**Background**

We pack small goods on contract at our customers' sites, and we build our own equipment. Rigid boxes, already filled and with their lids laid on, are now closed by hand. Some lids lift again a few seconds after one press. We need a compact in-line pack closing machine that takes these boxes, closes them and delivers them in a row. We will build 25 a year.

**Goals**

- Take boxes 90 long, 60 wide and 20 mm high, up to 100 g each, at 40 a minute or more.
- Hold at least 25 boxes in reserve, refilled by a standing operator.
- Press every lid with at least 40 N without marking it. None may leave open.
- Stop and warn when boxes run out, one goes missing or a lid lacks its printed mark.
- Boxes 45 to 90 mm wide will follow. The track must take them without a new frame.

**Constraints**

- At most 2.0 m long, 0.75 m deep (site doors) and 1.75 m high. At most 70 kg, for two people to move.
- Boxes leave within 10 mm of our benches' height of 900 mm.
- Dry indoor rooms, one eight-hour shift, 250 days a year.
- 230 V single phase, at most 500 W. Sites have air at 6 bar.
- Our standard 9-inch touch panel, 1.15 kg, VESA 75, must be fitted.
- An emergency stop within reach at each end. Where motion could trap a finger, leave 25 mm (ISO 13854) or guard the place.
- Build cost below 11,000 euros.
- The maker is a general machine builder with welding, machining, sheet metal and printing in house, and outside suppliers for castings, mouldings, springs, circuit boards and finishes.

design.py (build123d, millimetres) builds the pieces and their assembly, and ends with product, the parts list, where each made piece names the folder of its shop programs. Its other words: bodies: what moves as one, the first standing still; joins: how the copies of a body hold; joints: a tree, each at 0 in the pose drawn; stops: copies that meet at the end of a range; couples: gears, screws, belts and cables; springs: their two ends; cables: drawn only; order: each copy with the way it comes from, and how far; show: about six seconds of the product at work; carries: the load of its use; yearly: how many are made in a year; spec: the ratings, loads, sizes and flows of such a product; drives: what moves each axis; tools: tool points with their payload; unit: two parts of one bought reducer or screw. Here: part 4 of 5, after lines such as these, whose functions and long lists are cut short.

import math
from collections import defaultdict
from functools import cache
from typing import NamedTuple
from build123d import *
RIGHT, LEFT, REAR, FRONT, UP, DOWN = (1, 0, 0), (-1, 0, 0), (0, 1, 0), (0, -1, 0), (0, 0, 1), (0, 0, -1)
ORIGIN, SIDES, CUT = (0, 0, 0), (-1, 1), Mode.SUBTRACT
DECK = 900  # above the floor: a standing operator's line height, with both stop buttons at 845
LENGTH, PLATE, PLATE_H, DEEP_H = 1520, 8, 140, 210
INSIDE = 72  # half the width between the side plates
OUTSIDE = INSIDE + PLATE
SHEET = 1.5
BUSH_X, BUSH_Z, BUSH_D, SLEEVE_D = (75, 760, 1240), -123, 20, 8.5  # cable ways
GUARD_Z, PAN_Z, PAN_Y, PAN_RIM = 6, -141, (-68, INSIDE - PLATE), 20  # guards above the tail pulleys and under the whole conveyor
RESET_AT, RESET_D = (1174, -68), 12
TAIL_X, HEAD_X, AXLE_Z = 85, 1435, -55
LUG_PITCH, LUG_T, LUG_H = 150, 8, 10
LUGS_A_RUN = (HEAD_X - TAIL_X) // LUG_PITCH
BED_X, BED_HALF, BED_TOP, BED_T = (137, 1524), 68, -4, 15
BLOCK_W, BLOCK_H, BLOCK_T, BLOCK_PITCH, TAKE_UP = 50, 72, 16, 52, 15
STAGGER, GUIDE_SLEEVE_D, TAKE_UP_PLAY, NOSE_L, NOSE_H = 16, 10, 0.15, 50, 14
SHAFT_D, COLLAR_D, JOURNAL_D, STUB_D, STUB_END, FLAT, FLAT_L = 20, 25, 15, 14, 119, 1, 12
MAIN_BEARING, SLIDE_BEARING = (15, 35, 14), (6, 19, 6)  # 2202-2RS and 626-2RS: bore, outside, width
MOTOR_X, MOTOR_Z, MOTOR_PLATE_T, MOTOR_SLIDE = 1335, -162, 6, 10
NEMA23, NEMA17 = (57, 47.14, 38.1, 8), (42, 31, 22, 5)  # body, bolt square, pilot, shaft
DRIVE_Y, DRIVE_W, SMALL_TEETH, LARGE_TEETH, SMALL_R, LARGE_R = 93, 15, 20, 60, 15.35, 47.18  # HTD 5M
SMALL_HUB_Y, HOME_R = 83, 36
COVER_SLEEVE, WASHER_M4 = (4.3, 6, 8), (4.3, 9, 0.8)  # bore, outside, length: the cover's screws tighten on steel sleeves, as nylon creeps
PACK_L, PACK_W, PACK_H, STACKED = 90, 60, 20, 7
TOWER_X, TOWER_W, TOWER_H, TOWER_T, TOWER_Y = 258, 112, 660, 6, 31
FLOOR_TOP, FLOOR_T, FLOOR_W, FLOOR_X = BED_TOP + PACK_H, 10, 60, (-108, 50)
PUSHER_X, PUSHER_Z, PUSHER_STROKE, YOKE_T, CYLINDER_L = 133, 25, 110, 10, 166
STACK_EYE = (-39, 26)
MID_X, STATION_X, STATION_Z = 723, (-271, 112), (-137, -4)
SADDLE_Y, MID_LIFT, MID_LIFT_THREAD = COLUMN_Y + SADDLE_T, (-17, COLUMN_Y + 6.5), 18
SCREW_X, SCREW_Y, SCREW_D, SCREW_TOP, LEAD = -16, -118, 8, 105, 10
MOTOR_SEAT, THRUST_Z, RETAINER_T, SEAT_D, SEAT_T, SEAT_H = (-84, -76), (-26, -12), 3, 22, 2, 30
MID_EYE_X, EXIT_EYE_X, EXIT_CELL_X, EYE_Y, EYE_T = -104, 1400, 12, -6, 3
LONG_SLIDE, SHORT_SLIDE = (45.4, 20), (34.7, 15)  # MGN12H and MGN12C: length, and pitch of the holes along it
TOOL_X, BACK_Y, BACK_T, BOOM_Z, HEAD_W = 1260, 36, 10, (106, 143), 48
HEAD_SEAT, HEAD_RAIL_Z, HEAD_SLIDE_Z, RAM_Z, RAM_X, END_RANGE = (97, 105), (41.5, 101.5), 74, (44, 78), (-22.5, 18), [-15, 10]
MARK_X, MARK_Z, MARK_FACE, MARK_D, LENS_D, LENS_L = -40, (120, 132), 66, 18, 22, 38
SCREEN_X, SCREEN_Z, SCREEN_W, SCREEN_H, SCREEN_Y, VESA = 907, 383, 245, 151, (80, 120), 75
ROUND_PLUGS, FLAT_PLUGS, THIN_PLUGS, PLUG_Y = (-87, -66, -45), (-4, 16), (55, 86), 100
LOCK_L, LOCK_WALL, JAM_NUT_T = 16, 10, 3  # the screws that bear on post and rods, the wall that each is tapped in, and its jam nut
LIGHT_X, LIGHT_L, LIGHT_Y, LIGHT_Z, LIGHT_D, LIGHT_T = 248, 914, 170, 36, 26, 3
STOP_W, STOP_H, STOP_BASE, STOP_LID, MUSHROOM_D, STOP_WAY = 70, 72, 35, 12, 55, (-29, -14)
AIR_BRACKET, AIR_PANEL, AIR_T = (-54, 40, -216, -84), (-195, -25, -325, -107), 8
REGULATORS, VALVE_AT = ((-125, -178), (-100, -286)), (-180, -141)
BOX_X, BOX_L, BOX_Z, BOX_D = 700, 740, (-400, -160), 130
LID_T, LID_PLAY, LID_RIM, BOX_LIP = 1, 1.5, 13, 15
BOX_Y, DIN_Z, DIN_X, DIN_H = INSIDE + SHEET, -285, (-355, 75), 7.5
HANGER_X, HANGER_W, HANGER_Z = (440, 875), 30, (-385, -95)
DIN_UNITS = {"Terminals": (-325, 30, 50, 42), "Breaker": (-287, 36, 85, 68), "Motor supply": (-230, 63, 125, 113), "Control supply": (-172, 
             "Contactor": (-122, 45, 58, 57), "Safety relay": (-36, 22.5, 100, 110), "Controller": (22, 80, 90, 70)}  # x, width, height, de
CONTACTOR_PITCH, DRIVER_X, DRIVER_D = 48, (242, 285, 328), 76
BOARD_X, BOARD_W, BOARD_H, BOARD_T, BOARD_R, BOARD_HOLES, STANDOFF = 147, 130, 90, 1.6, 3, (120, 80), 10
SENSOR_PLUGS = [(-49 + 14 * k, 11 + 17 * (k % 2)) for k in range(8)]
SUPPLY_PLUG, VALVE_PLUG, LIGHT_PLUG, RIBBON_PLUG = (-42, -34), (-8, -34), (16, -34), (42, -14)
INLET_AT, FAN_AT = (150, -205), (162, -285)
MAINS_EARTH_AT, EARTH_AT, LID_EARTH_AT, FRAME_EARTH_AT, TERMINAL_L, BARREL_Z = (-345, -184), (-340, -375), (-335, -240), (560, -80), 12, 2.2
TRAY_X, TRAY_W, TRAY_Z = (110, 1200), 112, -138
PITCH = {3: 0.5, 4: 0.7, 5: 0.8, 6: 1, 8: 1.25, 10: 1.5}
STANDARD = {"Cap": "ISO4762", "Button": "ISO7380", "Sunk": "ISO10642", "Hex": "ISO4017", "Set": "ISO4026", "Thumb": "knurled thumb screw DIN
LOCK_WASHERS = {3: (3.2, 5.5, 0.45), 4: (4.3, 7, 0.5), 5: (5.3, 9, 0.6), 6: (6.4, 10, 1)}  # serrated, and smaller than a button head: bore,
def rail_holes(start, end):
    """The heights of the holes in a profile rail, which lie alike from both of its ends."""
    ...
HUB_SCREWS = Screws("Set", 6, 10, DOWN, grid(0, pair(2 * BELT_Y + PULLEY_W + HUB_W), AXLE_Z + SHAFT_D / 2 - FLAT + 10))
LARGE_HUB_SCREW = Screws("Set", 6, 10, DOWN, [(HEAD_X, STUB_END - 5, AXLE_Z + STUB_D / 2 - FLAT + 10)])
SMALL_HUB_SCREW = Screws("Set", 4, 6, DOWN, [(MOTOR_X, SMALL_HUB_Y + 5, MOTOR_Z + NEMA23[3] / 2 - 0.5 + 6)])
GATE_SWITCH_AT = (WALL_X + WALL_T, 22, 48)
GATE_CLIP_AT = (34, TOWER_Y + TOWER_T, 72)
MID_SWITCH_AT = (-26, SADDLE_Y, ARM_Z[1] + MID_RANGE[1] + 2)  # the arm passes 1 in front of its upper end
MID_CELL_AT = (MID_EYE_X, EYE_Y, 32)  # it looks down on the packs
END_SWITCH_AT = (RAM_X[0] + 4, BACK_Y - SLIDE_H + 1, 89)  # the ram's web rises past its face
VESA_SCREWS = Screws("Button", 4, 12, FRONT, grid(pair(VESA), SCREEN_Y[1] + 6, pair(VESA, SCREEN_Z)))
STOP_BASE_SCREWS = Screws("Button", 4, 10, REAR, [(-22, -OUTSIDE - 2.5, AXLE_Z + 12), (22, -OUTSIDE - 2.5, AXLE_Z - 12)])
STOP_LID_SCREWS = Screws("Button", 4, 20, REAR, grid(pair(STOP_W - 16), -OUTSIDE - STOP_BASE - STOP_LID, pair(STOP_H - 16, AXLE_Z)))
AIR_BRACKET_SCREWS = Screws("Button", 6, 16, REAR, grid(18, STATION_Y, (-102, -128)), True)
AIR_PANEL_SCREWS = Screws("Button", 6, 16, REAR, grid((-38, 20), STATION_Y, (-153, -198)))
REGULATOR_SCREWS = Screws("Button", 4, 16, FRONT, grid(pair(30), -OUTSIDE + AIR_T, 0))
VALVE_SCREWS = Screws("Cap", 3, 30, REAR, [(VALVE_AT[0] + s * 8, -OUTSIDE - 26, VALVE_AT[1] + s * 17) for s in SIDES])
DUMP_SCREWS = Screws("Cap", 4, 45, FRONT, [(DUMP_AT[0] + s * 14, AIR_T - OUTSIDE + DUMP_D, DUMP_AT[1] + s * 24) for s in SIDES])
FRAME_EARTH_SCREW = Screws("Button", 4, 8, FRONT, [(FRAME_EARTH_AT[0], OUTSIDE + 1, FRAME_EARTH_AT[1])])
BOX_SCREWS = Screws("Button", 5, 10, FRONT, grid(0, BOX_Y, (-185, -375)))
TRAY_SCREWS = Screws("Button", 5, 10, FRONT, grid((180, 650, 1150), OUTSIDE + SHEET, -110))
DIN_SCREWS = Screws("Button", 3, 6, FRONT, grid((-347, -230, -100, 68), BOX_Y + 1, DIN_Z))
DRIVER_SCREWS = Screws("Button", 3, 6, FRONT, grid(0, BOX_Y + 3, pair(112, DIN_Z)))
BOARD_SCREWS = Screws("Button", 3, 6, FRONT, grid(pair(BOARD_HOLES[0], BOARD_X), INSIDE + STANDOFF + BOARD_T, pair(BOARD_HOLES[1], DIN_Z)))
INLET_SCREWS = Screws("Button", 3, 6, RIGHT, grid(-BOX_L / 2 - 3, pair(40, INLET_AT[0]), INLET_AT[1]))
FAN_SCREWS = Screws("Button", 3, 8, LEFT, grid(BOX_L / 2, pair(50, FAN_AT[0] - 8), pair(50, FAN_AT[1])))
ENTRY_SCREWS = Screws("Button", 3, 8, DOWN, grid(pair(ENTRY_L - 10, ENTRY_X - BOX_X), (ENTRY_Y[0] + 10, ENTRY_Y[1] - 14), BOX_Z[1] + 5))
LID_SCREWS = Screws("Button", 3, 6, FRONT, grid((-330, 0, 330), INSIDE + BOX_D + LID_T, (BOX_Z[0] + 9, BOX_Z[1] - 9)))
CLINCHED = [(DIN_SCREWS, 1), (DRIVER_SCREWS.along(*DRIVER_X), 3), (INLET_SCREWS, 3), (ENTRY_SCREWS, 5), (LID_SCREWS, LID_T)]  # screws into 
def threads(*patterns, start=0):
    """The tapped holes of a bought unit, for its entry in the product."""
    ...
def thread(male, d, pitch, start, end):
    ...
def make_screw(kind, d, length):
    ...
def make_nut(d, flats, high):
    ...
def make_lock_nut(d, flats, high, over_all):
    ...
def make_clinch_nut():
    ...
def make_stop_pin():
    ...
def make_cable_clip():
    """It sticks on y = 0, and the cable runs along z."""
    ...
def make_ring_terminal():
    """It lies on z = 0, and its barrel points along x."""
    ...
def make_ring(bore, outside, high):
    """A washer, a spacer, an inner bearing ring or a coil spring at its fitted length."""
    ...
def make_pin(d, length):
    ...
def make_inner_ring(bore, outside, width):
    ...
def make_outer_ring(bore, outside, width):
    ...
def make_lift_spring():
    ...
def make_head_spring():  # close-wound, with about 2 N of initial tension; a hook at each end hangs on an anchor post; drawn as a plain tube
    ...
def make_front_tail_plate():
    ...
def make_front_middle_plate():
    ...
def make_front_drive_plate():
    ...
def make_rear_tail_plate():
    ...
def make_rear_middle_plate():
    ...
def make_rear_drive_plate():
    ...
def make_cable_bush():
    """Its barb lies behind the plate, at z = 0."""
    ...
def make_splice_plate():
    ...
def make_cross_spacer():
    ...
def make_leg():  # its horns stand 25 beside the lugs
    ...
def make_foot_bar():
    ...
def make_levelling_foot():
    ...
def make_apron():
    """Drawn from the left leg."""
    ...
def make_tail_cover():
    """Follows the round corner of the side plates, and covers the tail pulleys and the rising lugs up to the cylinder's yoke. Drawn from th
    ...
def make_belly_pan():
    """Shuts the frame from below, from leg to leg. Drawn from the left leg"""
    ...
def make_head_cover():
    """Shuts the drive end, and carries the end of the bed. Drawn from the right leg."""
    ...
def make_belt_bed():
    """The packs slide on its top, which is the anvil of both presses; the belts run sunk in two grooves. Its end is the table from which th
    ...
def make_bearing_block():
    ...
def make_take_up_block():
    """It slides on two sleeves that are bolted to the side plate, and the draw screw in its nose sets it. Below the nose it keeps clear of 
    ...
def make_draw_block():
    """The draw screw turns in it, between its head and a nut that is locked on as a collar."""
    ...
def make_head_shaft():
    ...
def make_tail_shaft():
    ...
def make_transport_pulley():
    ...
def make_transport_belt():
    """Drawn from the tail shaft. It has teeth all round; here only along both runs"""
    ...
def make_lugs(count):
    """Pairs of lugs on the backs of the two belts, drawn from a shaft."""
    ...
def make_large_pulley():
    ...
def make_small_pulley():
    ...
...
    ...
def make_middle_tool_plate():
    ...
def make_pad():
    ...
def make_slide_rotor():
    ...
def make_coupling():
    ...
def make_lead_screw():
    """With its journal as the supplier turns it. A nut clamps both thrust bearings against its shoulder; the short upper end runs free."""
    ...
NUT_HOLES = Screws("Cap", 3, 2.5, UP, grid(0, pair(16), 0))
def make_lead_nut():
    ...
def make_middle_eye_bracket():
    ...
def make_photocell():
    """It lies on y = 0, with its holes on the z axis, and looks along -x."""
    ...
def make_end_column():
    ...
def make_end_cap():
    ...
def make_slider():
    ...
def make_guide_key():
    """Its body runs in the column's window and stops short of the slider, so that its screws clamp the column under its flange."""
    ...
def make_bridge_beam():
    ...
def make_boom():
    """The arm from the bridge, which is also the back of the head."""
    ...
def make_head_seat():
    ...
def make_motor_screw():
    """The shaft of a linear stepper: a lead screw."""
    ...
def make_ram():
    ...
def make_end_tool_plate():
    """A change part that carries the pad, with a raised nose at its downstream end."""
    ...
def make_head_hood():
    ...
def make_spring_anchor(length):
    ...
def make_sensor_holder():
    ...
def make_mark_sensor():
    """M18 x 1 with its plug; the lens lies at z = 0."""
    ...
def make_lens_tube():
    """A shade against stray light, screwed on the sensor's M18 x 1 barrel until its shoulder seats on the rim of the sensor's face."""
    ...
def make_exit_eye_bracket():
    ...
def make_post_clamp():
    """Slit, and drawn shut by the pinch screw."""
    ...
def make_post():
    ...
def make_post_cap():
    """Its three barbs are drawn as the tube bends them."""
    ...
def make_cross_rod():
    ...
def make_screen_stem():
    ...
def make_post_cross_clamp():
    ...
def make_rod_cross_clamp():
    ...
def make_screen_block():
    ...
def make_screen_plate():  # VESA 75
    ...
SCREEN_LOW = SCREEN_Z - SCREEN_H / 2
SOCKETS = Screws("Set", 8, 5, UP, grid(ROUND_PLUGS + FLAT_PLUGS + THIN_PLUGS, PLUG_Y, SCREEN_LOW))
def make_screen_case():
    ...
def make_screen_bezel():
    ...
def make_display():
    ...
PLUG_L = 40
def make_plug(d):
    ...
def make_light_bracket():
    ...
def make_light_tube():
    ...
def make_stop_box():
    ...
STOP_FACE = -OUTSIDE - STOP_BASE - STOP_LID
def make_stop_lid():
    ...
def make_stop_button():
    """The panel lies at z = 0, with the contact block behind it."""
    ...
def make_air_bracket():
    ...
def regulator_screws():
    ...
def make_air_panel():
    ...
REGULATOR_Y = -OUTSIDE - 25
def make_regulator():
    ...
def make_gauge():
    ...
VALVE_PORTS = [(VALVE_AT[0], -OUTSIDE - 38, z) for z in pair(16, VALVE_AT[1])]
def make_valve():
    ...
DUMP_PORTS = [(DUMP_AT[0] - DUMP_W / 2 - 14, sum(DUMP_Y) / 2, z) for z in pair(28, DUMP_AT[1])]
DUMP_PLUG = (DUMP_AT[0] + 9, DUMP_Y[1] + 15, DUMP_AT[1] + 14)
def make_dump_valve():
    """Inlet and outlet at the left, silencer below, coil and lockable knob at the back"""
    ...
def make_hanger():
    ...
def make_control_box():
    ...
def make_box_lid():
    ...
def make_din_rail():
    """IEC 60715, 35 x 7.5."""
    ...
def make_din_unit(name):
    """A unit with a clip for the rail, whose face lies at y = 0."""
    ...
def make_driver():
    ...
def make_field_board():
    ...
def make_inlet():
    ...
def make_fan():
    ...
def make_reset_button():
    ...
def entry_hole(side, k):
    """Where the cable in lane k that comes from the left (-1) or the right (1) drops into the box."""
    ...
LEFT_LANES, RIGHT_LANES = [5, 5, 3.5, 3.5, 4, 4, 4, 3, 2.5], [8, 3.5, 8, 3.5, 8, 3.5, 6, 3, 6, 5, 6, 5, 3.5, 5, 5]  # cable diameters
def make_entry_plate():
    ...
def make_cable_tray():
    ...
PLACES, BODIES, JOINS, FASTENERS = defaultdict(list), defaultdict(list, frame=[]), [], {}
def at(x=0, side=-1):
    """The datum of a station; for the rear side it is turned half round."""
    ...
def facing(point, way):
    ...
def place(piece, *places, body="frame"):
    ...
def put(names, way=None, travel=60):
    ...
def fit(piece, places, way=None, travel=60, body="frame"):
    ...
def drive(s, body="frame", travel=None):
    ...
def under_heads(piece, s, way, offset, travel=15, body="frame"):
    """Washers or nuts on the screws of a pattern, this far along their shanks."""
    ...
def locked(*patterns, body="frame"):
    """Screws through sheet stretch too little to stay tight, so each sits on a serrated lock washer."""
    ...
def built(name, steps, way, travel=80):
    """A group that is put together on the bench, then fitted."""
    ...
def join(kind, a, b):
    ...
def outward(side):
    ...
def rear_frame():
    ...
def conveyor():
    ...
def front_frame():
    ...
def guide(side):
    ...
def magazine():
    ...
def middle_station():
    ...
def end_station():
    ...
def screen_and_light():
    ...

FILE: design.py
def stops_and_air():
    ends = (TAIL_X, HEAD_X)
    lids = [step for x in ends for step in built(f"stop lid {x}", [fit("Stop lid", at(x)), fit("Stop button", facing((x, STOP_FACE, AXLE_Z), FRONT), FRONT),
                                                                   fit("Ring nut 22", facing((x, STOP_FACE + 2.5, AXLE_Z), REAR), REAR)], FRONT)]
    panel = [fit("Air panel", at()), fit("Regulator", [Pos(x, 0, z) for x, z in REGULATORS], FRONT), drive(regulator_screws()),
             fit("Gauge", [Location(Plane((x, REGULATOR_Y - 25, z), x_dir=RIGHT, z_dir=FRONT)) for x, z in REGULATORS], FRONT), fit("Valve", at(), FRONT), drive(VALVE_SCREWS),
             fit("Cable sleeve", facing((VALVE_AT[0], -OUTSIDE, VALVE_AT[1]), REAR), REAR, 15), fit("Dump valve", at(), REAR), drive(DUMP_SCREWS), fit("Air bracket", at(), FRONT), drive(AIR_PANEL_SCREWS)]
    return [fit("Stop box", [at(x) for x in ends], FRONT), drive(STOP_BASE_SCREWS.along(*ends)), *lids, drive(STOP_LID_SCREWS.along(*ends)),
            *built("air panel", panel, FRONT), drive(AIR_BRACKET_SCREWS)]


BOARD_PLACE = Location(Plane((BOX_X + BOARD_X, INSIDE + STANDOFF, DIN_Z), x_dir=LEFT, z_dir=REAR))


def terminal_place(datum, spot, face, side, way):
    """A ring terminal on a face at this y, with its barrel along way. The face is masked there, and left bare."""
    return Location(Plane((datum + spot[0], face, spot[1]), x_dir=way, z_dir=outward(side)))


MAINS_EARTH, BOX_EARTH = terminal_place(BOX_X, MAINS_EARTH_AT, BOX_Y, 1, RIGHT), terminal_place(BOX_X, EARTH_AT, BOX_Y, 1, UP)
LID_EARTH, FRAME_EARTH = terminal_place(BOX_X, LID_EARTH_AT, INSIDE + BOX_D, -1, DOWN), terminal_place(0, FRAME_EARTH_AT, OUTSIDE, 1, LEFT)


def earth_point(sheet, t, spot, side):
    """A stud whose head lies flush in the sheet, with one ring terminal and its nut."""
    steps = [fit("Earth stud", spot * Pos(0, 0, -t), outward(-side), 20), fit("Ring terminal", spot, outward(side), 20), fit("Lock nut M4", spot * Pos(0, 0, 1), outward(side), 20)]
    join("press", steps[0]["put"], [sheet])
    return steps

def electrics():
    here = at(BOX_X)
    studs = place("Standoff", *[facing((BOX_X + x, INSIDE, z), REAR) for x, _, z in BOARD_SCREWS.points])
    nuts = [under_heads("Clinch nut M3", s.along(BOX_X), s.way, held + SHEET) for s, held in CLINCHED]
    in_lips = nuts.pop()["put"]
    nuts += [{"put": in_lips[k::2], "path": [[0, -5, 0], [0, 0, rise]]} for k, rise in enumerate((30, -30))]
    units = [copy for name, (x, *_) in DIN_UNITS.items() for copy in place(name, *[Pos(BOX_X + x + k * CONTACTOR_PITCH, BOX_Y + DIN_H, DIN_Z) for k in range(1 + (name == "Contactor"))])]
    join("press", studs + [nut for step in nuts for nut in step["put"]], ["Control box-1"])
    join("snap", units, ["DIN rail-1"])
    box = [fit("Control box", here), put(studs, FRONT, 20), *nuts, *[step for spot in (MAINS_EARTH, BOX_EARTH) for step in earth_point("Control box-1", SHEET, spot, 1)],
           fit("Entry plate", here, UP), drive(ENTRY_SCREWS.along(BOX_X)), fit("DIN rail", here, REAR, 140), *locked(DIN_SCREWS.along(BOX_X)), put(units, REAR, 140),
           fit("Driver", [at(BOX_X + x) for x in DRIVER_X], REAR, 140), drive(DRIVER_SCREWS.along(*DRIVER_X).along(BOX_X)), fit("Field board", BOARD_PLACE, REAR, 140), drive(BOARD_SCREWS.along(BOX_X)),
           fit("Fan", here, REAR, 100), *locked(FAN_SCREWS.along(BOX_X)), fit("Inlet", here, LEFT), drive(INLET_SCREWS.along(BOX_X))]
    lid = [fit("Box lid", here), *earth_point("Box lid-1", LID_T, LID_EARTH, -1)]
    return [*built("control box", box, REAR, 150), *locked(BOX_SCREWS.along(*HANGER_X)), *built("box lid", lid, REAR), *locked(LID_SCREWS.along(BOX_X)),
            fit("Cable tray", at(), REAR, 130), *locked(TRAY_SCREWS), fit("Ring terminal", FRAME_EARTH, REAR, 20), *locked(FRAME_EARTH_SCREW)]


FIRST_PACK_X = TAIL_X + 2 * LUG_PITCH + LUG_T / 2 + PACK_L / 2


def packs():
    return [fit("Pack row", Pos(FIRST_PACK_X, 0, BED_TOP), UP, 10, "track packs"), fit("Pack", Pos(TOWER_X, 0, FLOOR_TOP), UP, TOWER_H, "fed pack"),
            fit("Pack stack", Pos(TOWER_X, 0, FLOOR_TOP + PACK_H), UP, TOWER_H, "stack")]


ORDER = [*rear_frame(), *conveyor(), *front_frame(), *guide(-1), *guide(1), *magazine(), *middle_station(), *end_station(), *screen_and_light(), *stops_and_air(), *electrics(), *packs()]


# ---------------------------------------------------------------- cables and air tubes

def lead(d, finish, *points):
    """A cable by way of these corners, which it rounds at 3.5 diameters. A corner that isn't on the frame begins with its body."""
    bodies, spots = [p[0] if len(p) > 3 else "frame" for p in points], [Vector(*p[-3:]) + (0, 0, DECK) for p in points]
    runs = [b - a for a, b in zip(spots, spots[1:])]
    through = [(bodies[0], spots[0], runs[0])]
    for k, (a, b) in enumerate(zip(runs, runs[1:]), 1):
        back = max(3.5 * d * math.tan(math.radians(a.get_angle(b)) / 2), 2 * d)
        back = min(back, a.length * (0.95 if k == 1 else 0.49), b.length * (0.95 if k == len(runs) - 1 else 0.49))
        through += [(bodies[k], spots[k] - a.normalized() * back, a), (bodies[k], spots[k] + b.normalized() * back, b)]
    through.append((bodies[-1], spots[-1], runs[-1]))
    return {"d": d, "finish": finish, "through": [[body, [round(v, 2) for v in p], [round(v, 3) for v in way.normalized()]] for body, p, way in through]}


TRAY_LEVEL, FIELD_LEVEL, UPPER_LEVEL, LOWER_LEVEL = TRAY_Z + 8, -186, -196, -374
BLACK, GREY, BLUE, GREEN = "black rubber", "grey plastic", "#1d4fa8 plastic", "green plastic"


def terminal(name, x=0, y=40, edge=1):
    """A terminal on the upper (1) or lower (-1) edge of a unit on the rail."""
    middle, _, high, _ = DIN_UNITS[name]
    return [(BOX_X + middle + x, BOX_Y + DIN_H + y, DIN_Z + edge * high / 2)]


def driver_plug(k, y, edge=1):
    return [(BOX_X + DRIVER_X[k] + 8, BOX_Y + y, DIN_Z + edge * 50)]


def board_plug(spot, stand=30):
    x, y, z = BOX_X + BOARD_X - spot[0], INSIDE + STANDOFF + BOARD_T, DIN_Z + spot[1]
    return [(x, y + stand, z), (x, y, z)]


def field(side, k, finish, way, end):
    """From a station along lane k of the tray, through the entry plate, to its terminal. None stands for the lane's y."""
    x, y = entry_hole(side, k)
    way = [tuple(y if v is None else v for v in p) for p in way]
    return lead((LEFT_LANES, RIGHT_LANES)[side > 0][k], finish, *way, (x, y, way[-1][-1]), (x, y, FIELD_LEVEL - 4), (*end[0][:2], FIELD_LEVEL - 4), *end)


def wire(d, finish, start, end, level=UPPER_LEVEL):
    return lead(d, finish, *start[::-1], (*start[0][:2], level), (*end[0][:2], level), *end)


def barrel(spot, run=14):
    """The way into the barrel of a ring terminal."""
    return [tuple((spot * Pos(TERMINAL_L + x, 0, BARREL_Z)).position) for x in (run, 0)]


def stop_lead(x):
    way, z = x + STOP_WAY[0], AXLE_Z + STOP_WAY[1]
    return [(x - 9, -112, AXLE_Z - 6.5), (way, -112, z), (way, -45, z), (way, -45, BUSH_Z - 4)]


def under_belts(x, z):
    """From the front bush to the rear one, well below the returning lugs."""
    return [(x, -62, z), (x, -36, BUSH_Z - 12), (x, 36, BUSH_Z - 12), (x, 62, z), (x, None, z)]


def screen_lead(x, *way):
    return [(SCREEN_X + x, PLUG_Y, SCREEN_LOW - PLUG_L), (SCREEN_X + x, PLUG_Y, SCREEN_LOW - PLUG_L - 25), *way, (way[-1][0], None, TRAY_LEVEL)]


def cables():
    nose, inlet, gate, cell = PUSHER_X - YOKE_T / 2, BOX_X - BOX_L / 2 + 45, TOWER_X + GATE_SWITCH_AT[0] + 3, MID_X + MID_CELL_AT[0]
    (x1, z1), (x2, z2), bush, motor, home, lid = *REGULATORS, BUSH_X[2], MOTOR_X - NEMA23[0] / 2, MID_X + MID_SWITCH_AT[0], BOX_X + LID_EARTH_AT[0]
    clip = TOWER_X + GATE_CLIP_AT[0], GATE_CLIP_AT[1] + 3
    from_left = [
        field(-1, 0, BLACK, [*stop_lead(TAIL_X), (BUSH_X[0], 0, BUSH_Z - 4), (BUSH_X[0], None, BUSH_Z - 4)], terminal("Safety relay", -5, 20)),
        field(-1, 1, BLACK, [(VALVE_AT[0], -OUTSIDE, VALVE_AT[1]), (VALVE_AT[0], -45, VALVE_AT[1]), (-112, -45, -165), (-100, -45, -310), (-26, -40, -335), (6, -40, -200), (6, None, -200), (6, None, TRAY_LEVEL)], board_plug(VALVE_PLUG, 45)),
        field(-1, 2, BLACK, [(TOWER_X + STACK_EYE[0], TOWER_Y + 35.5, STACK_EYE[1]), (TOWER_X + STACK_EYE[0], None, STACK_EYE[1]), (TOWER_X + STACK_EYE[0], None, TRAY_LEVEL)], board_plug(SENSOR_PLUGS[0])),
        field(-1, 3, BLACK, [(gate, 22, 76), (gate, 22, 90), (gate + 9, 32, 110), (gate + 4, 50, 124), (gate - 14, 52, 124), *[(*clip, z) for z in (104, 42)], (clip[0], None, 42), (clip[0], None, TRAY_LEVEL)], board_plug(SENSOR_PLUGS[1])),
        field(-1, 4, BLACK, [(262, LIGHT_Y, LIGHT_Z - LIGHT_D / 2), (262, LIGHT_Y, -20), (262, None, -70), (262, None, TRAY_LEVEL)], board_plug(LIGHT_PLUG, 45)),
        field(-1, 5, GREY, [(cell, EYE_Y + 3, MID_CELL_AT[2] + 28), (cell, EYE_Y + 3, 80), (cell, -32, 80), (cell, -32, 35), (cell, -99, 35), (cell - 20, -99, -1), (470, -99, 3), (400, -104, -22), (354, -128, -32), (270, -100, -38), (170, -99, -104), (48, -99, -108), (-8, -99, -150),
                            (-12, -99, -245), (-12, None, -245), (-12, None, TRAY_LEVEL)], board_plug(SENSOR_PLUGS[2])),
        field(-1, 6, BLACK, [DUMP_PLUG, (-105, *DUMP_PLUG[1:]), (-95, -28, -305), (-32, -28, -325), (-16, -28, -200), (-6, None, TRAY_LEVEL)], terminal("Safety relay", 5, 40)),
        field(-1, 7, BLACK, [*[(RESET_AT[0], y, RESET_AT[1]) for y in (24 - OUTSIDE, -40)], *[(x, y, BUSH_Z - 1) for x, y in ((RESET_AT[0], -40), (bush + 0.5, -20), (bush + 0.5, 142), (560, 142))]],
              terminal("Safety relay", -5, 45)),
        field(-1, 8, GREEN, [*barrel(FRAME_EARTH, 30)[::-1], (500, None, -95), (500, None, TRAY_LEVEL)], terminal("Terminals", -10, 10))]
    from_right = [
        *[field(1, k, BLACK, screen_lead(x, (828 + 4 * k, None, 140), (840 + 2 * k, None, 58), (872, None, 20), (872, None, -30)), end)
          for k, x, end in zip((0, 2, 4), ROUND_PLUGS, (terminal("Control supply", 0, 60), terminal("Controller", -28, 20), terminal("Controller", -14, 20)))],
        field(1, 1, BLACK, [*[("saddle", home - x, SADDLE_Y + y, z) for x, y, z in ((0, 3, MID_SWITCH_AT[2] - 28), (0, 3, 2), (18, 6, -8), (18, 6, -60))], (home - 18, -130, -190), (763, -128, -215),
                            (763, -125, BUSH_Z - 1.5), *under_belts(763, BUSH_Z - 1.5)], board_plug(SENSOR_PLUGS[3])),
        field(1, 3, BLACK, [(HEAD_X + HOME_R, DRIVE_Y - 37, AXLE_Z), (HEAD_X + HOME_R, 37, AXLE_Z), (HEAD_X + HOME_R, 37, BUSH_Z - 3), (bush + 4, 45, BUSH_Z - 3), (bush + 4, None, BUSH_Z - 3)], board_plug(SENSOR_PLUGS[4])),
        field(1, 5, BLACK, [*[("bridge", TOOL_X + END_SWITCH_AT[0], END_SWITCH_AT[1] + y, END_SWITCH_AT[2]) for y in (35, 65)], ("bridge", 1195, 108, 104), (1090, 108, 118), (1005, 100, 178), (970, 104, 145),
                            (970, 104, 45), (978, None, 10), (978, None, TRAY_LEVEL)], board_plug(SENSOR_PLUGS[5])),
        field(1, 6, BLACK, [(motor, 5, MOTOR_Z), (bush - 3.5, 5, MOTOR_Z), (bush - 3.5, 48, BUSH_Z + 2.5), (bush - 3.5, None, BUSH_Z + 2.5)], driver_plug(0, 20)),
        field(1, 7, GREY, screen_lead(THIN_PLUGS[0], (952, 82, 222), (950, 82, 150), (948, 90, 40), (936, 102, 14), (932, None, 0)), terminal("Safety relay", 5, 60)),
        field(1, 8, BLACK, [("bridge", TOOL_X, 0, HEAD_SEAT[1] + 48), ("bridge", TOOL_X - 3, 0, 205), ("bridge", TOOL_X - 29, 8, 234), (1176, 70, 160), (1178, None, 100), (1178, None, TRAY_LEVEL)], driver_plug(2, 20)),
        field(1, 9, GREY, [(motor, -14, MOTOR_Z - 12), (bush + 3.5, -14, MOTOR_Z - 12), (bush + 3.5, 50, BUSH_Z + 3), (bush + 3.5, None, BUSH_Z + 3)], driver_plug(0, 35)),
        field(1, 10, BLACK, [("bridge", TOOL_X + MARK_X, 0, 180), ("bridge", TOOL_X + MARK_X - 3, 0, 218), ("bridge", 1188, 15, 242), (1160, 60, 200), (1160, 110, 140), (1186, None, 80), (1186, None, TRAY_LEVEL)], board_plug(SENSOR_PLUGS[6], 40)),
        field(1, 11, BLACK, [*stop_lead(HEAD_X), (1290, -45, BUSH_Z - 4), (bush - 2.5, -10, BUSH_Z - 4), (bush - 2.5, None, BUSH_Z - 4)], terminal("Safety relay", 5, 20)),
        field(1, 12, BLACK, [(EXIT_EYE_X + EXIT_CELL_X + 15.5, -0.5, 44), (1456, -0.5, 44), (1456, None, 36), (1456, None, TRAY_LEVEL)], board_plug(SENSOR_PLUGS[7])),
        field(1, 13, BLACK, [*[("saddle", MID_X + SCREW_X, SCREW_Y, MOTOR_SEAT[0] - z) for z in (48, 100)], (757.5, SCREW_Y, -190), (757.5, SCREW_Y, BUSH_Z + 3.5), *under_belts(757.5, BUSH_Z + 3.5)], driver_plug(1, 20)),
        field(1, 14, BLACK, screen_lead(FLAT_PLUGS[1], (931, 100, 205), (931, 100, 165), (942, 108, 125), (942, 108, 50), (918, 142, 18), (916, 146, -20), (916, None, -70)), terminal("Controller", 0, 20))]
    inside = [
        *[lead(2.5, colour, *[(x, INLET_AT[0] + y, INLET_AT[1] - 10) for x in (inlet, end[0][0])], (end[0][0], 178, -240), (end[0][0], 178, -350), (*end[0][:2], -350), *end)
          for colour, y, end in (("brown plastic", -8, terminal("Breaker", -9, 35, -1)), ("blue plastic", 8, terminal("Breaker", 9, 35, -1)))],
        lead(2.5, GREEN, *[(x, INLET_AT[0], INLET_AT[1] + 13) for x in (inlet, inlet + 17)], *barrel(MAINS_EARTH, 25)),
        lead(2.5, GREEN, *barrel(BOX_EARTH)[::-1], (lid, BOX_Y + DIN_H + 22, -330), *terminal("Terminals", -10, 22, -1)),
        lead(2.5, GREEN, *barrel(LID_EARTH, 63)[::-1], *[(lid, INSIDE + BOX_D - y, z) for y, z in ((60, -315), (68, -238), (99, -238))], *terminal("Terminals", -10, 22)),
        wire(2.5, "brown plastic", terminal("Breaker", -9, 35), terminal("Terminals", 10, 22), -225), wire(2.5, "blue plastic", terminal("Breaker", 9, 35), terminal("Terminals", 0, 22), -215),
        wire(6, GREY, terminal("Terminals", 8, 10, -1), terminal("Motor supply", 0, 10, -1), LOWER_LEVEL), wire(6, GREY, terminal("Terminals", 8, 22, -1), terminal("Control supply", 0, 22, -1), LOWER_LEVEL - 8),
        wire(6, BLACK, terminal("Motor supply", 0, 30), terminal("Contactor", -10, 30)), wire(6, BLACK, terminal("Contactor", 0, 30, -1), terminal("Contactor", CONTACTOR_PITCH, 30, -1), -345),
        *[wire(5, BLACK, terminal("Contactor", CONTACTOR_PITCH - 12 + 12 * k, 30), driver_plug(k, 50), UPPER_LEVEL - 6 * k) for k in range(3)],
        *[wire(4, GREY, terminal("Controller", 30 - 12 * k, 40, -1), driver_plug(k, 50, -1), LOWER_LEVEL + 10 - 5 * k) for k in range(3)],
        *[wire(3, BLUE, terminal("Safety relay", -5, 10 + 10 * k, -1), terminal("Contactor", 14 + k * CONTACTOR_PITCH, 10, -1), -356) for k in range(2)],
        wire(4, BLUE, terminal("Control supply", -10, 75), terminal("Safety relay", -5, 75)), wire(4, BLUE, terminal("Control supply", 10, 45), terminal("Controller", 14, 45)),
        wire(4, BLUE, terminal("Control supply", 10, 60, -1), board_plug(SUPPLY_PLUG), LOWER_LEVEL), wire(3, GREY, terminal("Controller", 30, 20), board_plug(RIBBON_PLUG, 20), -215),
        *[wire(2, colour, terminal("Control supply", -10, 78 + y, -1), [(BOX_X + BOX_L / 2 - 9, FAN_AT[0] - 8 + y, FAN_AT[1] - 30)], LOWER_LEVEL - 10) for colour, y in ((BLUE, 0), ("white plastic", 4))]]
    air = [
        lead(4, BLUE, (nose + CYLINDER_PORTS[0], -21, PUSHER_Z - 14), (nose + CYLINDER_PORTS[0], -23, -12), (-14, -104, -84), (-62, -132, -116), (-120, -146, -140), (VALVE_PORTS[0][0], -146, VALVE_PORTS[0][2]), VALVE_PORTS[0]),
        lead(4, BLUE, (nose + CYLINDER_PORTS[1] - 14, -21, PUSHER_Z), (85, -24, PUSHER_Z), (48, -98, 8), (0, -100, -72), (-60, -118, -110), (-110, -140, -130), (VALVE_PORTS[1][0], -140, VALVE_PORTS[1][2]), VALVE_PORTS[1]),
        lead(6, BLUE, (x1 + 39, REGULATOR_Y, z1), (-34, REGULATOR_Y, z1), (-34, REGULATOR_Y, z2), (x2 + 39, REGULATOR_Y, z2)),
        lead(6, BLUE, (x2 - 39, REGULATOR_Y, z2), (-222, REGULATOR_Y, z2), (-222, *DUMP_PORTS[0][1:]), DUMP_PORTS[0]),
        lead(6, BLUE, DUMP_PORTS[1], (-230, *DUMP_PORTS[1][1:]), (-230, -OUTSIDE - 13, VALVE_AT[1] - 8), (VALVE_AT[0] - 24, -OUTSIDE - 13, VALVE_AT[1] - 8))]
    return from_left + from_right + inside + air


def copies(name, piece):
    return [p * piece for p in PLACES[name]]


if __name__ == "__main__":
    assembly = Compound(children=[
        *copies("Rear middle plate", make_rear_middle_plate()),  # Rear middle plate
        *copies("Rear tail plate", make_rear_tail_plate()),  # Rear tail plate
        *copies("Rear drive plate", make_rear_drive_plate()),  # Rear drive plate
        *copies("Splice plate", make_splice_plate()),  # Splice plate
        *copies("Cross spacer", make_cross_spacer()),  # Cross spacer
        *copies("Leg", make_leg()),  # Leg
        *copies("Foot bar", make_foot_bar()),  # Foot bar
        *copies("Thin nut M10", make_nut(10, 16, 5)),  # Thin nut M10
        *copies("Levelling foot", make_levelling_foot()),  # Levelling foot
        *copies("Hanger", make_hanger()),  # Hanger
        *copies("Cable bush", make_cable_bush()),  # Cable bush
        *copies("Draw block", make_draw_block()),  # Draw block
        *copies("Take-up block", make_take_up_block()),  # Take-up block
        *copies("Guide sleeve", make_ring(6.4, GUIDE_SLEEVE_D, BLOCK_T)),  # Guide sleeve
        *copies("Large washer M6", make_ring(6.4, 18, 1.6)),  # Large washer M6
        *copies("Washer M6", make_ring(6.4, 12, 1.6)),  # Washer M6
        *copies("Bearing block", make_bearing_block()),  # Bearing block
        *copies("Barrel switch", make_barrel_sensor()),  # Barrel switch
        *copies("Thin nut M8x1", make_nut(8, 13, 4)),  # Thin nut M8x1
        *copies("Belt bed", make_belt_bed()),  # Belt bed
        *copies("Lock nut M5", make_lock_nut(5, 8, 4.7, 6.2)),  # Lock nut M5
        *copies("Floor spacer", make_ring(5.3, 10, FLOOR_TOP - FLOOR_T - BED_TOP)),  # Floor spacer
        *copies("Magazine floor", make_magazine_floor()),  # Magazine floor
        *copies("Transport belt", make_transport_belt()),  # Transport belt
        *copies("Lug row", make_lugs(LUGS_A_RUN)),  # Lug row
        *copies("Lug pair", make_lugs(1)),  # Lug pair
        *copies("Conveyor motor", make_stepper(NEMA23, 100)),  # Conveyor motor
        *copies("Conveyor rotor", make_conveyor_rotor()),  # Conveyor rotor
        *copies("Motor plate", make_motor_plate()),  # Motor plate
        *copies("Small pulley", make_small_pulley()),  # Small pulley
        *copies("Tail shaft", make_tail_shaft()),  # Tail shaft
        *copies("Transport pulley", make_transport_pulley()),  # Transport pulley
        *copies("Main bearing inner", make_inner_ring(*MAIN_BEARING)),  # Main bearing inner
        *copies("Main bearing outer", make_outer_ring(*MAIN_BEARING)),  # Main bearing outer
        *copies("Head shaft", make_head_shaft()),  # Head shaft
        *copies("Large pulley", make_large_pulley()),  # Large pulley
        *copies("Drive belt", make_drive_belt()),  # Drive belt
        *copies("Drive cover", make_drive_cover()),  # Drive cover
        *copies("Cover sleeve", make_ring(*COVER_SLEEVE)),  # Cover sleeve
        *copies("Washer M4", make_ring(*WASHER_M4)),  # Washer M4
        *copies("Apron", make_apron()),  # Apron
        *copies("Belly pan", make_belly_pan()),  # Belly pan
        *copies("Front middle plate", make_front_middle_plate()),  # Front middle plate
        *copies("Front tail plate", make_front_tail_plate()),  # Front tail plate
        *copies("Front drive plate", make_front_drive_plate()),  # Front drive plate
        *copies("Cable sleeve", make_ring(5.1, SLEEVE_D + 0.4, PLATE)),  # Cable sleeve
        *copies("Guard spacer", make_ring(4.3, 8, GUARD_Z)),  # Guard spacer
        *copies("Tail cover", make_tail_cover()),  # Tail cover
        *copies("Head cover", make_head_cover()),  # Head cover
        *copies("Side guide", make_side_guide()),  # Side guide
        *copies("Guide tongue", make_guide_tongue()),  # Guide tongue
        *copies("Guide bracket", make_guide_bracket()),  # Guide bracket
        *copies("Cylinder yoke", make_cylinder_yoke()),  # Cylinder yoke
        *copies("Cylinder", make_cylinder()),  # Cylinder
        *copies("Piston rod", make_piston_rod()),  # Piston rod
        *copies("Thin nut M16x1.5", make_nut(16, 24, 8)),  # Thin nut M16x1.5
        *copies("Thin nut M6", make_nut(6, 10, JAM_NUT_T)),  # Thin nut M6
        *copies("Pusher shoe", make_pusher_shoe()),  # Pusher shoe
        *copies("Shoe plate", make_shoe_plate()),  # Shoe plate
        *copies("Tower rear", make_tower_rear()),  # Tower rear
        *copies("Tower sole", make_tower_sole()),  # Tower sole
        *copies("Entry wall", make_entry_wall()),  # Entry wall
        *copies("Exit wall", make_exit_wall()),  # Exit wall
        *copies("Tower front", make_tower_front()),  # Tower front
        *copies("Gate", make_gate()),  # Gate
        *copies("Flat photocell", make_flat_switch()),  # Flat photocell
        *copies("Stack sensor", make_barrel_sensor()),  # Stack sensor
        *copies("Upright", make_upright()),  # Upright
        *copies("Dowel", make_pin(4, 16)),  # Dowel
        *copies("Slide bearing inner", make_inner_ring(*SLIDE_BEARING)),  # Slide bearing inner
        *copies("Slide bearing outer", make_outer_ring(*SLIDE_BEARING)),  # Slide bearing outer
        *copies("Thrust block", make_thrust_block()),  # Thrust block
        *copies("Retainer", make_retainer()),  # Retainer
        *copies("Spring seat", make_spring_seat()),  # Spring seat
        *copies("Lift spring", make_lift_spring()),  # Lift spring
        *copies("Lead screw", make_lead_screw()),  # Lead screw
        *copies("Lead nut", make_lead_nut()),  # Lead nut
        *copies("Lock nut M6", make_lock_nut(6, 10, 5.2, 7)),  # Lock nut M6
        *copies("Tool arm", make_tool_arm()),  # Tool arm
        *copies("Slide motor", make_stepper(NEMA17, 48)),  # Slide motor
        *copies("Slide rotor", make_slide_rotor()),  # Slide rotor
        *copies("Motor seat", make_motor_seat()),  # Motor seat
        *copies("Coupling", make_coupling()),  # Coupling
        *copies("Column", make_column()),  # Column
        *copies("Saddle", make_saddle()),  # Saddle
        *copies("Middle rail", make_profile_rail(150)),  # Middle rail
        *copies("Middle carriage", make_carriage(LONG_SLIDE)),  # Middle carriage
        *copies("Stop pin", make_stop_pin()),  # Stop pin
        *copies("Flat switch", make_flat_switch()),  # Flat switch
        *copies("Cable clip", make_cable_clip()),  # Cable clip
        *copies("Carriage block", make_carriage_block()),  # Carriage block
        *copies("Column cap", make_column_cap()),  # Column cap
        *copies("Middle tool plate", make_middle_tool_plate()),  # Middle tool plate
        *copies("Pad", make_pad()),  # Pad
        *copies("Finger shield", make_finger_shield()),  # Finger shield
        *copies("Cheek", make_cheek()),  # Cheek
        *copies("Station plate", make_station_plate()),  # Station plate
        *copies("Middle eye bracket", make_middle_eye_bracket()),  # Middle eye bracket
        *copies("Photocell", make_photocell()),  # Photocell
        *copies("Head motor", make_stepper(NEMA17, 48)),  # Head motor
        *copies("Motor screw", make_motor_screw()),  # Motor screw
        *copies("Motor nut", make_lead_nut()),  # Motor nut
        *copies("Head seat", make_head_seat()),  # Head seat
        *copies("Sensor holder", make_sensor_holder()),  # Sensor holder
        *copies("Mark sensor", make_mark_sensor()),  # Mark sensor
        *copies("Thin nut M18x1", make_nut(18, 24, 4)),  # Thin nut M18x1
        *copies("Lens tube", make_lens_tube()),  # Lens tube
        *copies("Boom", make_boom()),  # Boom
        *copies("Head rail", make_profile_rail(60)),  # Head rail
        *copies("Head carriage", make_carriage(SHORT_SLIDE)),  # Head carriage
        *copies("Ram", make_ram()),  # Ram
        *copies("Short anchor", make_spring_anchor(10)),  # Short anchor
        *copies("Long anchor", make_spring_anchor(18)),  # Long anchor
        *copies("Head spring", make_head_spring()),  # Head spring
        *copies("Head hood", make_head_hood()),  # Head hood
        *copies("End tool plate", make_end_tool_plate()),  # End tool plate
        *copies("Bridge beam", make_bridge_beam()),  # Bridge beam
        *copies("Slider", make_slider()),  # Slider
        *copies("End cap", make_end_cap()),  # End cap
        *copies("Lift rod", make_lift_rod()),  # Lift rod
        *copies("Nylon washer M6", make_ring(6.4, 12, 1.6)),  # Nylon washer M6
        *copies("Lift knob", make_lift_knob()),  # Lift knob
        *copies("Wave washer M6", make_ring(6.4, 12, 0.5)),  # Wave washer M6
        *copies("End column", make_end_column()),  # End column
        *copies("Guide key", make_guide_key()),  # Guide key
        *copies("Exit eye bracket", make_exit_eye_bracket()),  # Exit eye bracket
        *copies("Screen case", make_screen_case()),  # Screen case
        *copies("Screen bezel", make_screen_bezel()),  # Screen bezel
        *copies("Display", make_display()),  # Display
        *copies("Screen plate", make_screen_plate()),  # Screen plate
        *copies("Screen block", make_screen_block()),  # Screen block
        *copies("Large plug", make_plug(15)),  # Large plug
        *copies("Middle plug", make_plug(12)),  # Middle plug
        *copies("Small plug", make_plug(9)),  # Small plug
        *copies("Post clamp", make_post_clamp()),  # Post clamp
        *copies("Post", make_post()),  # Post
        *copies("Post cross clamp", make_post_cross_clamp()),  # Post cross clamp
        *copies("Post cap", make_post_cap()),  # Post cap
        *copies("Cross rod", make_cross_rod()),  # Cross rod
        *copies("Rod cross clamp", make_rod_cross_clamp()),  # Rod cross clamp
        *copies("Screen stem", make_screen_stem()),  # Screen stem
        *copies("Light bracket", make_light_bracket()),  # Light bracket
        *copies("Light tube", make_light_tube()),  # Light tube
        *copies("Stop lid", make_stop_lid()),  # Stop lid
        *copies("Stop button", make_stop_button()),  # Stop button
        *copies("Ring nut 22", make_nut(22, 27, 6)),  # Ring nut 22
        *copies("Air panel", make_air_panel()),  # Air panel
        *copies("Regulator", make_regulator()),  # Regulator
        *copies("Gauge", make_gauge()),  # Gauge
        *copies("Valve", make_valve()),  # Valve
        *copies("Dump valve", make_dump_valve()),  # Dump valve
        *copies("Air bracket", make_air_bracket()),  # Air bracket
        *copies("Stop box", make_stop_box()),  # Stop box
        *copies("Standoff", make_ring(3, 4.2, STANDOFF)),  # Standoff
        *copies("Clinch nut M3", make_clinch_nut()),  # Clinch nut M3
        *copies("Terminals", make_din_unit("Terminals")),  # Terminals
        *copies("Breaker", make_din_unit("Breaker")),  # Breaker
        *copies("Motor supply", make_din_unit("Motor supply")),  # Motor supply
        *copies("Control supply", make_din_unit("Control supply")),  # Control supply
        *copies("Contactor", make_din_unit("Contactor")),  # Contactor
        *copies("Safety relay", make_din_unit("Safety relay")),  # Safety relay
        *copies("Controller", make_din_unit("Controller")),  # Controller
        *copies("Control box", make_control_box()),  # Control box
        *copies("Earth stud", make_pin(4, 12)),  # Earth stud
        *copies("Ring terminal", make_ring_terminal()),  # Ring terminal
        *copies("Lock nut M4", make_lock_nut(4, 7, 3.2, 5)),  # Lock nut M4
        *copies("Entry plate", make_entry_plate()),  # Entry plate
        *copies("DIN rail", make_din_rail()),  # DIN rail
        *copies("Driver", make_driver()),  # Driver
        *copies("Field board", make_field_board()),  # Field board
        *copies("Fan", make_fan()),  # Fan
        *copies("Inlet", make_inlet()),  # Inlet
        *copies("Reset button", make_reset_button()),  # Reset button
        *copies("Ring nut 12", make_nut(RESET_D, 14, 3)),  # Ring nut 12
        *copies("Box lid", make_box_lid()),  # Box lid
        *copies("Cable tray", make_cable_tray()),  # Cable tray
        *copies("Pack row", make_pack_row()),  # Pack row
        *copies("Pack", make_pack_stack(1)),  # Pack
        *copies("Pack stack", make_pack_stack(STACKED - 1)),  # Pack stack
        *copies("Lock washer M3", make_ring(*LOCK_WASHERS[3])),  # Lock washer M3
        *copies("Lock washer M4", make_ring(*LOCK_WASHERS[4])),  # Lock washer M4
        *copies("Lock washer M5", make_ring(*LOCK_WASHERS[5])),  # Lock washer M5
        *copies("Lock washer M6", make_ring(*LOCK_WASHERS[6])),  # Lock washer M6
        *copies("Button screw M3x6", make_screw("Button", 3, 6)),  # Button screw M3x6
        *copies("Button screw M3x8", make_screw("Button", 3, 8)),  # Button screw M3x8
        *copies("Button screw M4x8", make_screw("Button", 4, 8)),  # Button screw M4x8
        *copies("Button screw M4x10", make_screw("Button", 4, 10)),  # Button screw M4x10
        *copies("Button screw M4x10 black", make_screw("Button", 4, 10)),  # Button screw M4x10 black
        *copies("Button screw M4x12", make_screw("Button", 4, 12)),  # Button screw M4x12
        *copies("Button screw M4x16", make_screw("Button", 4, 16)),  # Button screw M4x16
        *copies("Button screw M4x20", make_screw("Button", 4, 20)),  # Button screw M4x20
        *copies("Button screw M4x20 black", make_screw("Button", 4, 20)),  # Button screw M4x20 black
        *copies("Button screw M5x10", make_screw("Button", 5, 10)),  # Button screw M5x10
        *copies("Button screw M5x12", make_screw("Button", 5, 12)),  # Button screw M5x12
        *copies("Button screw M5x16", make_screw("Button", 5, 16)),  # Button screw M5x16
        *copies("Button screw M5x20", make_screw("Button", 5, 20)),  # Button screw M5x20

        *copies("Button screw M5x25", make_screw("Button", 5, 25)),  # Button screw M5x25
        *copies("Button screw M6x10", make_screw("Button", 6, 10)),  # Button screw M6x10
        *copies("Button screw M6x16", make_screw("Button", 6, 16)),  # Button screw M6x16
        *copies("Button screw M6x16 black", make_screw("Button", 6, 16)),  # Button screw M6x16 black
        *copies("Button screw M6x20", make_screw("Button", 6, 20)),  # Button screw M6x20
        *copies("Cap screw M3x12", make_screw("Cap", 3, 12)),  # Cap screw M3x12
        *copies("Cap screw M3x14", make_screw("Cap", 3, 14)),  # Cap screw M3x14
        *copies("Cap screw M3x20", make_screw("Cap", 3, 20)),  # Cap screw M3x20
        *copies("Cap screw M3x30", make_screw("Cap", 3, 30)),  # Cap screw M3x30
        *copies("Cap screw M3x40", make_screw("Cap", 3, 40)),  # Cap screw M3x40
        *copies("Cap screw M4x16", make_screw("Cap", 4, 16)),  # Cap screw M4x16
        *copies("Cap screw M4x20", make_screw("Cap", 4, 20)),  # Cap screw M4x20
        *copies("Cap screw M4x25", make_screw("Cap", 4, 25)),  # Cap screw M4x25
        *copies("Cap screw M4x45", make_screw("Cap", 4, 45)),  # Cap screw M4x45
        *copies("Cap screw M5x12", make_screw("Cap", 5, 12)),  # Cap screw M5x12
        *copies("Cap screw M5x20", make_screw("Cap", 5, 20)),  # Cap screw M5x20
        *copies("Cap screw M5x25", make_screw("Cap", 5, 25)),  # Cap screw M5x25
        *copies("Cap screw M6x16", make_screw("Cap", 6, 16)),  # Cap screw M6x16
        *copies("Cap screw M6x20", make_screw("Cap", 6, 20)),  # Cap screw M6x20
        *copies("Cap screw M6x35", make_screw("Cap", 6, 35)),  # Cap screw M6x35
        *copies("Hex screw M6x25", make_screw("Hex", 6, 25)),  # Hex screw M6x25
        *copies("Set screw M4x4", make_screw("Set", 4, 4)),  # Set screw M4x4
        *copies("Set screw M4x6", make_screw("Set", 4, 6)),  # Set screw M4x6
        *copies("Set screw M6x10", make_screw("Set", 6, 10)),  # Set screw M6x10
        *copies("Star screw M6x12", make_screw("Star", 6, 12)),  # Star screw M6x12
        *copies("Sunk screw M3x12", make_screw("Sunk", 3, 12)),  # Sunk screw M3x12
        *copies("Sunk screw M3x40", make_screw("Sunk", 3, 40)),  # Sunk screw M3x40
        *copies("Sunk screw M4x16", make_screw("Sunk", 4, 16)),  # Sunk screw M4x16
        *copies("Sunk screw M4x16 black", make_screw("Sunk", 4, 16)),  # Sunk screw M4x16 black
        *copies("Sunk screw M4x20", make_screw("Sunk", 4, 20)),  # Sunk screw M4x20
        *copies("Sunk screw M4x20 black", make_screw("Sunk", 4, 20)),  # Sunk screw M4x20 black
        *copies("Sunk screw M4x30", make_screw("Sunk", 4, 30)),  # Sunk screw M4x30
        *copies("Sunk screw M5x20", make_screw("Sunk", 5, 20)),  # Sunk screw M5x20
        *copies("Sunk screw M5x45", make_screw("Sunk", 5, 45)),  # Sunk screw M5x45
        *copies("Sunk screw M6x16", make_screw("Sunk", 6, 16)),  # Sunk screw M6x16
        *copies("Sunk screw M6x20", make_screw("Sunk", 6, 20)),  # Sunk screw M6x20
        *copies("Thumb screw M5x8", make_screw("Thumb", 5, 8)),  # Thumb screw M5x8
        *copies("Thumb screw M6x12", make_screw("Thumb", 6, 12)),  # Thumb screw M6x12
        *copies("Wing screw M6x12", make_screw("Wing", 6, 12)),  # Wing screw M6x12
    ])

ALU, SHEET_ALU, STAINLESS = "aluminium 6061-T6", "aluminium 5052-H32", "stainless steel 304"
BRIGHT, SLATE, DARK = "#d9d6d0 anodised", "#55565c anodised", "#24252b anodised"


def made(material, finish, *names):
    return {name: {"folder": name.lower().replace(" ", "_").replace("-", "_"), "material": material, "finish": finish} for name in names}


def bought(what, material, finish, grams=None, *tapped_holes):
    return {"bought": what, "material": material, "finish": finish} | ({"grams": grams} if grams else {}) | ({"threads": list(tapped_holes)} if tapped_holes else {})


def fastener(s):
    entry = {"bought": f"{STANDARD[s.kind]} M{s.d}x{s.length}", "finish": "blackened steel" if s.black or s.kind in ("Cap", "Set", "Thumb", "Star", "Wing") else "stainless steel"}
    return entry | ({"material": "steel", "threads": [thread(True, s.d, PITCH[s.d], ORIGIN, (0, 0, -s.length))]} if s.kind in ("Thumb", "Star", "Wing") else {})


def rail_threads(length):
    return [thread(False, 4, PITCH[4], (0, 0, z), (0, 7.4, z)) for z in rail_holes(0, length)]


def hinge(name, on, x, y, z, axis, **more):
    return {"name": name, "type": "hinge", "on": on, "moves": more.pop("moves", name), "at": [x, y, DECK + z], "axis": axis, **more}


def slide(name, on, x, y, z, axis, travel, **more):
    return {"name": name, "type": "slide", "on": on, "moves": name, "at": [x, y, DECK + z], "axis": axis, "range": travel, **more}


BELTS, PANEL = "matched pair of lugged timing belts 16 T10-3000 with pin joint, polyurethane", "touch panel PC 9 inch 24 V 15 W, with polycarbonate front"
MID_GUIDE, HEAD_GUIDE = "linear guide MGN12H with two carriages, rail 150 tapped from below", "linear guide MGN12C, rail 60 tapped from below"
BIG_MOTOR, SMALL_MOTOR = "closed-loop stepper motor NEMA 23, shaft 8 x 21, 2 N m, 48 V 4 A, encoder 1000 lines", "stepper motor NEMA 17, 0.5 N m, 48 V 1.7 A"
LINEAR_MOTOR, SCREW_SET, AIR_CYLINDER = "linear stepper motor NEMA 17, 0.5 N m, 48 V 1.7 A, with lead screw 8 x 10 and nut", "lead screw 8 x 10 with flange nut", f"air cylinder ISO 6432, bore 16, stroke {PUSHER_STROKE}"
SELF_ALIGNING = "self-aligning ball bearing 2202-2RS, 15 x 35 x 14"
BARREL = thread(True, 8, 1, ORIGIN, (0, 0, -30))

PIECES = {
    **made(ALU, BRIGHT, "Front tail plate", "Front middle plate", "Front drive plate", "Rear tail plate", "Rear middle plate", "Rear drive plate", "Splice plate", "Cross spacer", "Bearing block",
           "Take-up block", "Draw block", "Motor plate", "Guide bracket", "Side guide", "Upright", "Cylinder yoke", "Hanger"),
    **made(ALU, DARK, "Leg", "Foot bar", "Tower front", "Tower rear", "Entry wall", "Exit wall", "Tower sole", "Cheek", "Column", "Saddle", "Motor seat", "Thrust block", "Column cap", "Lift knob",
           "Carriage block", "Tool arm", "Middle tool plate", "End column", "End cap", "Slider", "Bridge beam", "Boom", "Head seat", "Ram", "End tool plate", "Sensor holder",
           "Post clamp", "Post cross clamp", "Rod cross clamp", "Screen block", "Screen plate", "Air bracket"),
    **made(SHEET_ALU, "#101116 paint", "Apron"), **made(SHEET_ALU, DARK, "Light bracket", "Cable tray", "Belly pan", "Finger shield"), **made(SHEET_ALU, SLATE, "Head hood"), **made(ALU, SLATE, "Station plate", "Guide key", "Air panel"),
    **made(SHEET_ALU, BRIGHT, "Tail cover", "Head cover"), **made("steel DC01", "#1b1c21 paint", "Control box", "Box lid"),
    **made(STAINLESS, "stainless steel", "Guide tongue", "Gate", "Shoe plate", "Retainer", "Post", "Cross rod", "Screen stem", "Lift rod", "Middle eye bracket", "Exit eye bracket"),
    **made("stainless steel 303", "stainless steel", "Head shaft", "Tail shaft"), **made(STAINLESS, "stainless steel", "Lift spring", "Head spring"),
    **made("HDPE", "white plastic", "Belt bed"), **made("acetal (POM)", "white plastic", "Magazine floor", "Pusher shoe", "Spring seat"),
    **made("PA12", "#24252b plastic", "Drive cover"), **made("foam", "black rubber", "Pad"), **made("acrylic", "#f3c4e6 plastic", "Lens tube"), **made("FR4", "green plastic", "Field board"),
    **{name: fastener(s) for name, s in FASTENERS.items()},
    **{name: {"bought": size} for name, size in {
        "Lock nut M4": "ISO10511 M4", "Lock nut M5": "ISO7040 M5", "Lock nut M6": "ISO7040 M6", "Clinch nut M3": "CLINCH M3",
        "Thin nut M6": "ISO4035 M6", "Thin nut M8x1": "ISO4035 M8x1", "Thin nut M10": "ISO4035 M10",
        "Thin nut M16x1.5": "ISO4035 M16x1.5", "Washer M4": "ISO7089 M4", "Washer M6": "ISO7089 M6", "Nylon washer M6": "NYLON M6", "Wave washer M6": "DIN137 M6", "Dowel": "ISO2338 4x16",
        "Standoff": "STANDOFF M3x10", "Earth stud": "STUD M4x12", "Slide bearing inner": "BEARING 626", "Slide bearing outer": "BEARING 626"}.items()},
    "Main bearing inner": bought(SELF_ALIGNING, "steel", "steel"), "Main bearing outer": bought(SELF_ALIGNING, "steel", "steel", 38),  # 58 g with its inner ring
    **{f"Lock washer M{d}": bought(f"serrated lock washer M{d}, {' x '.join(map(str, size))}", "stainless steel", "stainless steel") for d, size in LOCK_WASHERS.items()},
    "Levelling foot": bought("levelling foot 40, stud M10", "steel", "zinc steel", 75, thread(True, 10, 1.5, (0, 0, 52), (0, 0, 11))),
    "Cable bush": bought("snap-in cable bush 20", "PA6", "black plastic"), "Cable sleeve": bought("rubber cable sleeve for a hole of 8.5, cable 5", "rubber", "black rubber"),
    "Cable clip": bought("self-adhesive cable clip 3.5", "PA6", "black plastic"), "Ring terminal": bought("toothed ring terminal M4", "copper", "zinc steel"),
    "Transport pulley": bought("timing pulley T10, 30 teeth, with flanges, bore 20, set screw tapped in line with a tooth gap", "aluminium", "aluminium", None, thread(False, 6, 1, (0, HUB_SCREWS.points[1][1], 20), (0, HUB_SCREWS.points[1][1], SHAFT_D / 2))),
    "Large pulley": bought("timing pulley HTD 5M, 60 teeth, bore 14, with two web holes 10", "aluminium", "aluminium", None, thread(False, 6, 1, (0, LARGE_HUB_SCREW.points[0][1], 17), (0, LARGE_HUB_SCREW.points[0][1], STUB_D / 2))),
    "Small pulley": bought("timing pulley HTD 5M, 20 teeth, bore 8", "aluminium", "aluminium", None, thread(False, 4, 0.7, (0, SMALL_HUB_SCREW.points[0][1], 11), (0, SMALL_HUB_SCREW.points[0][1], 4))),
    "Transport belt": bought(BELTS, "TPU", "#3f7d5a plastic"), "Lug row": bought(BELTS, "TPU", "#3f7d5a plastic"), "Lug pair": bought(BELTS, "TPU", "#3f7d5a plastic"),
    "Drive belt": bought("timing belt HTD 500-5M-15", "rubber", "black rubber"),
    "Conveyor motor": bought(BIG_MOTOR, "steel", "black paint", 1250), "Conveyor rotor": bought(BIG_MOTOR, "steel", "steel"),
    "Slide motor": bought(SMALL_MOTOR, "steel", "black paint", 360, *threads(NEMA17_HOLES)), "Slide rotor": bought(SMALL_MOTOR, "steel", "steel"),
    "Head motor": bought(LINEAR_MOTOR, "steel", "black paint", 360, *threads(NEMA17_HOLES)), "Motor screw": bought(LINEAR_MOTOR, "steel", "steel"),
    "Motor nut": bought(LINEAR_MOTOR, "brass", "brass", None, *threads(NUT_HOLES)),
    "Lead screw": bought(SCREW_SET, "steel", "steel", None, thread(True, 6, 1, (0, 0, -34), (0, 0, -23))), "Lead nut": bought(SCREW_SET, "brass", "brass", None, *threads(NUT_HOLES)),
    "Coupling": bought("clamp beam coupling 19 x 25, bores 5", "aluminium", "aluminium"),
    "Middle rail": bought(MID_GUIDE, "steel", "steel", None, *rail_threads(150)), "Middle carriage": bought(MID_GUIDE, "steel", "steel", None, *threads(carriage_holes(LONG_SLIDE))),
    "Head rail": bought(HEAD_GUIDE, "steel", "steel", None, *rail_threads(60)), "Head carriage": bought(HEAD_GUIDE, "steel", "steel", None, *threads(carriage_holes(SHORT_SLIDE))),
    "Stop pin": bought("stop pin 8 x 8 with urethane sleeve, stud M4", "steel", "black rubber", None, thread(True, 4, PITCH[4], ORIGIN, (0, 0, -8))),
    **{name: bought(f"spring anchor post M3 x {length}", "steel", "zinc steel", None, thread(True, 3, 0.5, ORIGIN, (0, 0, -6))) for name, length in (("Short anchor", 14), ("Long anchor", 22))},
    "Floor spacer": bought("spacer sleeve 5.3 x 10 x 10", "aluminium", "aluminium"), "Guard spacer": bought("spacer sleeve 4.3 x 8 x 6", "aluminium", "aluminium"),
    "Cover sleeve": bought("spacer sleeve 4.3 x 6 x 8", "steel", "zinc steel"), "Guide sleeve": bought("spacer sleeve 6.4 x 10 x 16", "steel", "zinc steel"), "Large washer M6": bought("large washer ISO 7093 M6", "steel", "zinc steel"),
    "Cylinder": bought(AIR_CYLINDER, "stainless steel", "stainless steel", 130, thread(True, 16, 1.5, (18, 0, 0), ORIGIN)),
    "Piston rod": bought(AIR_CYLINDER, "stainless steel", "chrome", None, thread(True, 6, 1, (38, 0, 0), (22, 0, 0))),
    "Regulator": bought("air pressure regulator G1/4, 0.5 to 8 bar", "aluminium", "#34373a paint", 260, *threads(REGULATOR_SCREWS, start=AIR_T), thread(False, 10, 1, (0, REGULATOR_Y - 25, 0), (0, REGULATOR_Y - 16, 0))),
    "Gauge": bought("pressure gauge 50, 10 bar", "steel", "#d8d8d8 paint", 70, thread(True, 10, 1, ORIGIN, (0, 0, -7))),
    "Valve": bought("solenoid valve 5/2, 24 V 2 W", "aluminium", "#34373a paint", 80),
    "Dump valve": bought("solenoid soft-start and exhaust valve 3/2 G1/4, normally closed, with lockable shut-off, 24 V 3 W", "aluminium", "#34373a paint", 280),
    "Barrel switch": bought("inductive switch M8, factor 1, range 2 mm, 24 V PNP", "stainless steel", "stainless steel", 12, BARREL), "Stack sensor": bought("diffuse photocell M8, 24 V PNP", "stainless steel", "stainless steel", 12, BARREL),
    "Flat switch": bought("flat inductive switch, factor 1, range 2 mm at its front, 24 V PNP", "PBT-GF30", "#d8a81c plastic"), "Flat photocell": bought("flat diffuse photocell, lens in its end, 24 V PNP", "PBT-GF30", "#4a4a55 plastic"), "Photocell": bought("diffuse photocell, lens in its long edge, 24 V PNP", "PBT-GF30", "#4a4a55 plastic"),
    "Mark sensor": bought("laser print mark sensor M18, range 30 to 150 mm, 24 V PNP", "brass", "#24252b paint", 70, thread(True, 18, 1, ORIGIN, (0, 0, 76))),
    "Thin nut M18x1": bought("sensor lock nut M18 x 1", "brass", "stainless steel", None, thread(False, 18, 1, ORIGIN, (0, 0, 4))),
    "Screen case": bought(PANEL, "aluminium", "#8d8d94 paint", 1150, *threads(VESA_SCREWS, start=6), *[thread(False, 8, 1, p, Vector(p) + (0, 0, 7)) for p in SOCKETS.points]),
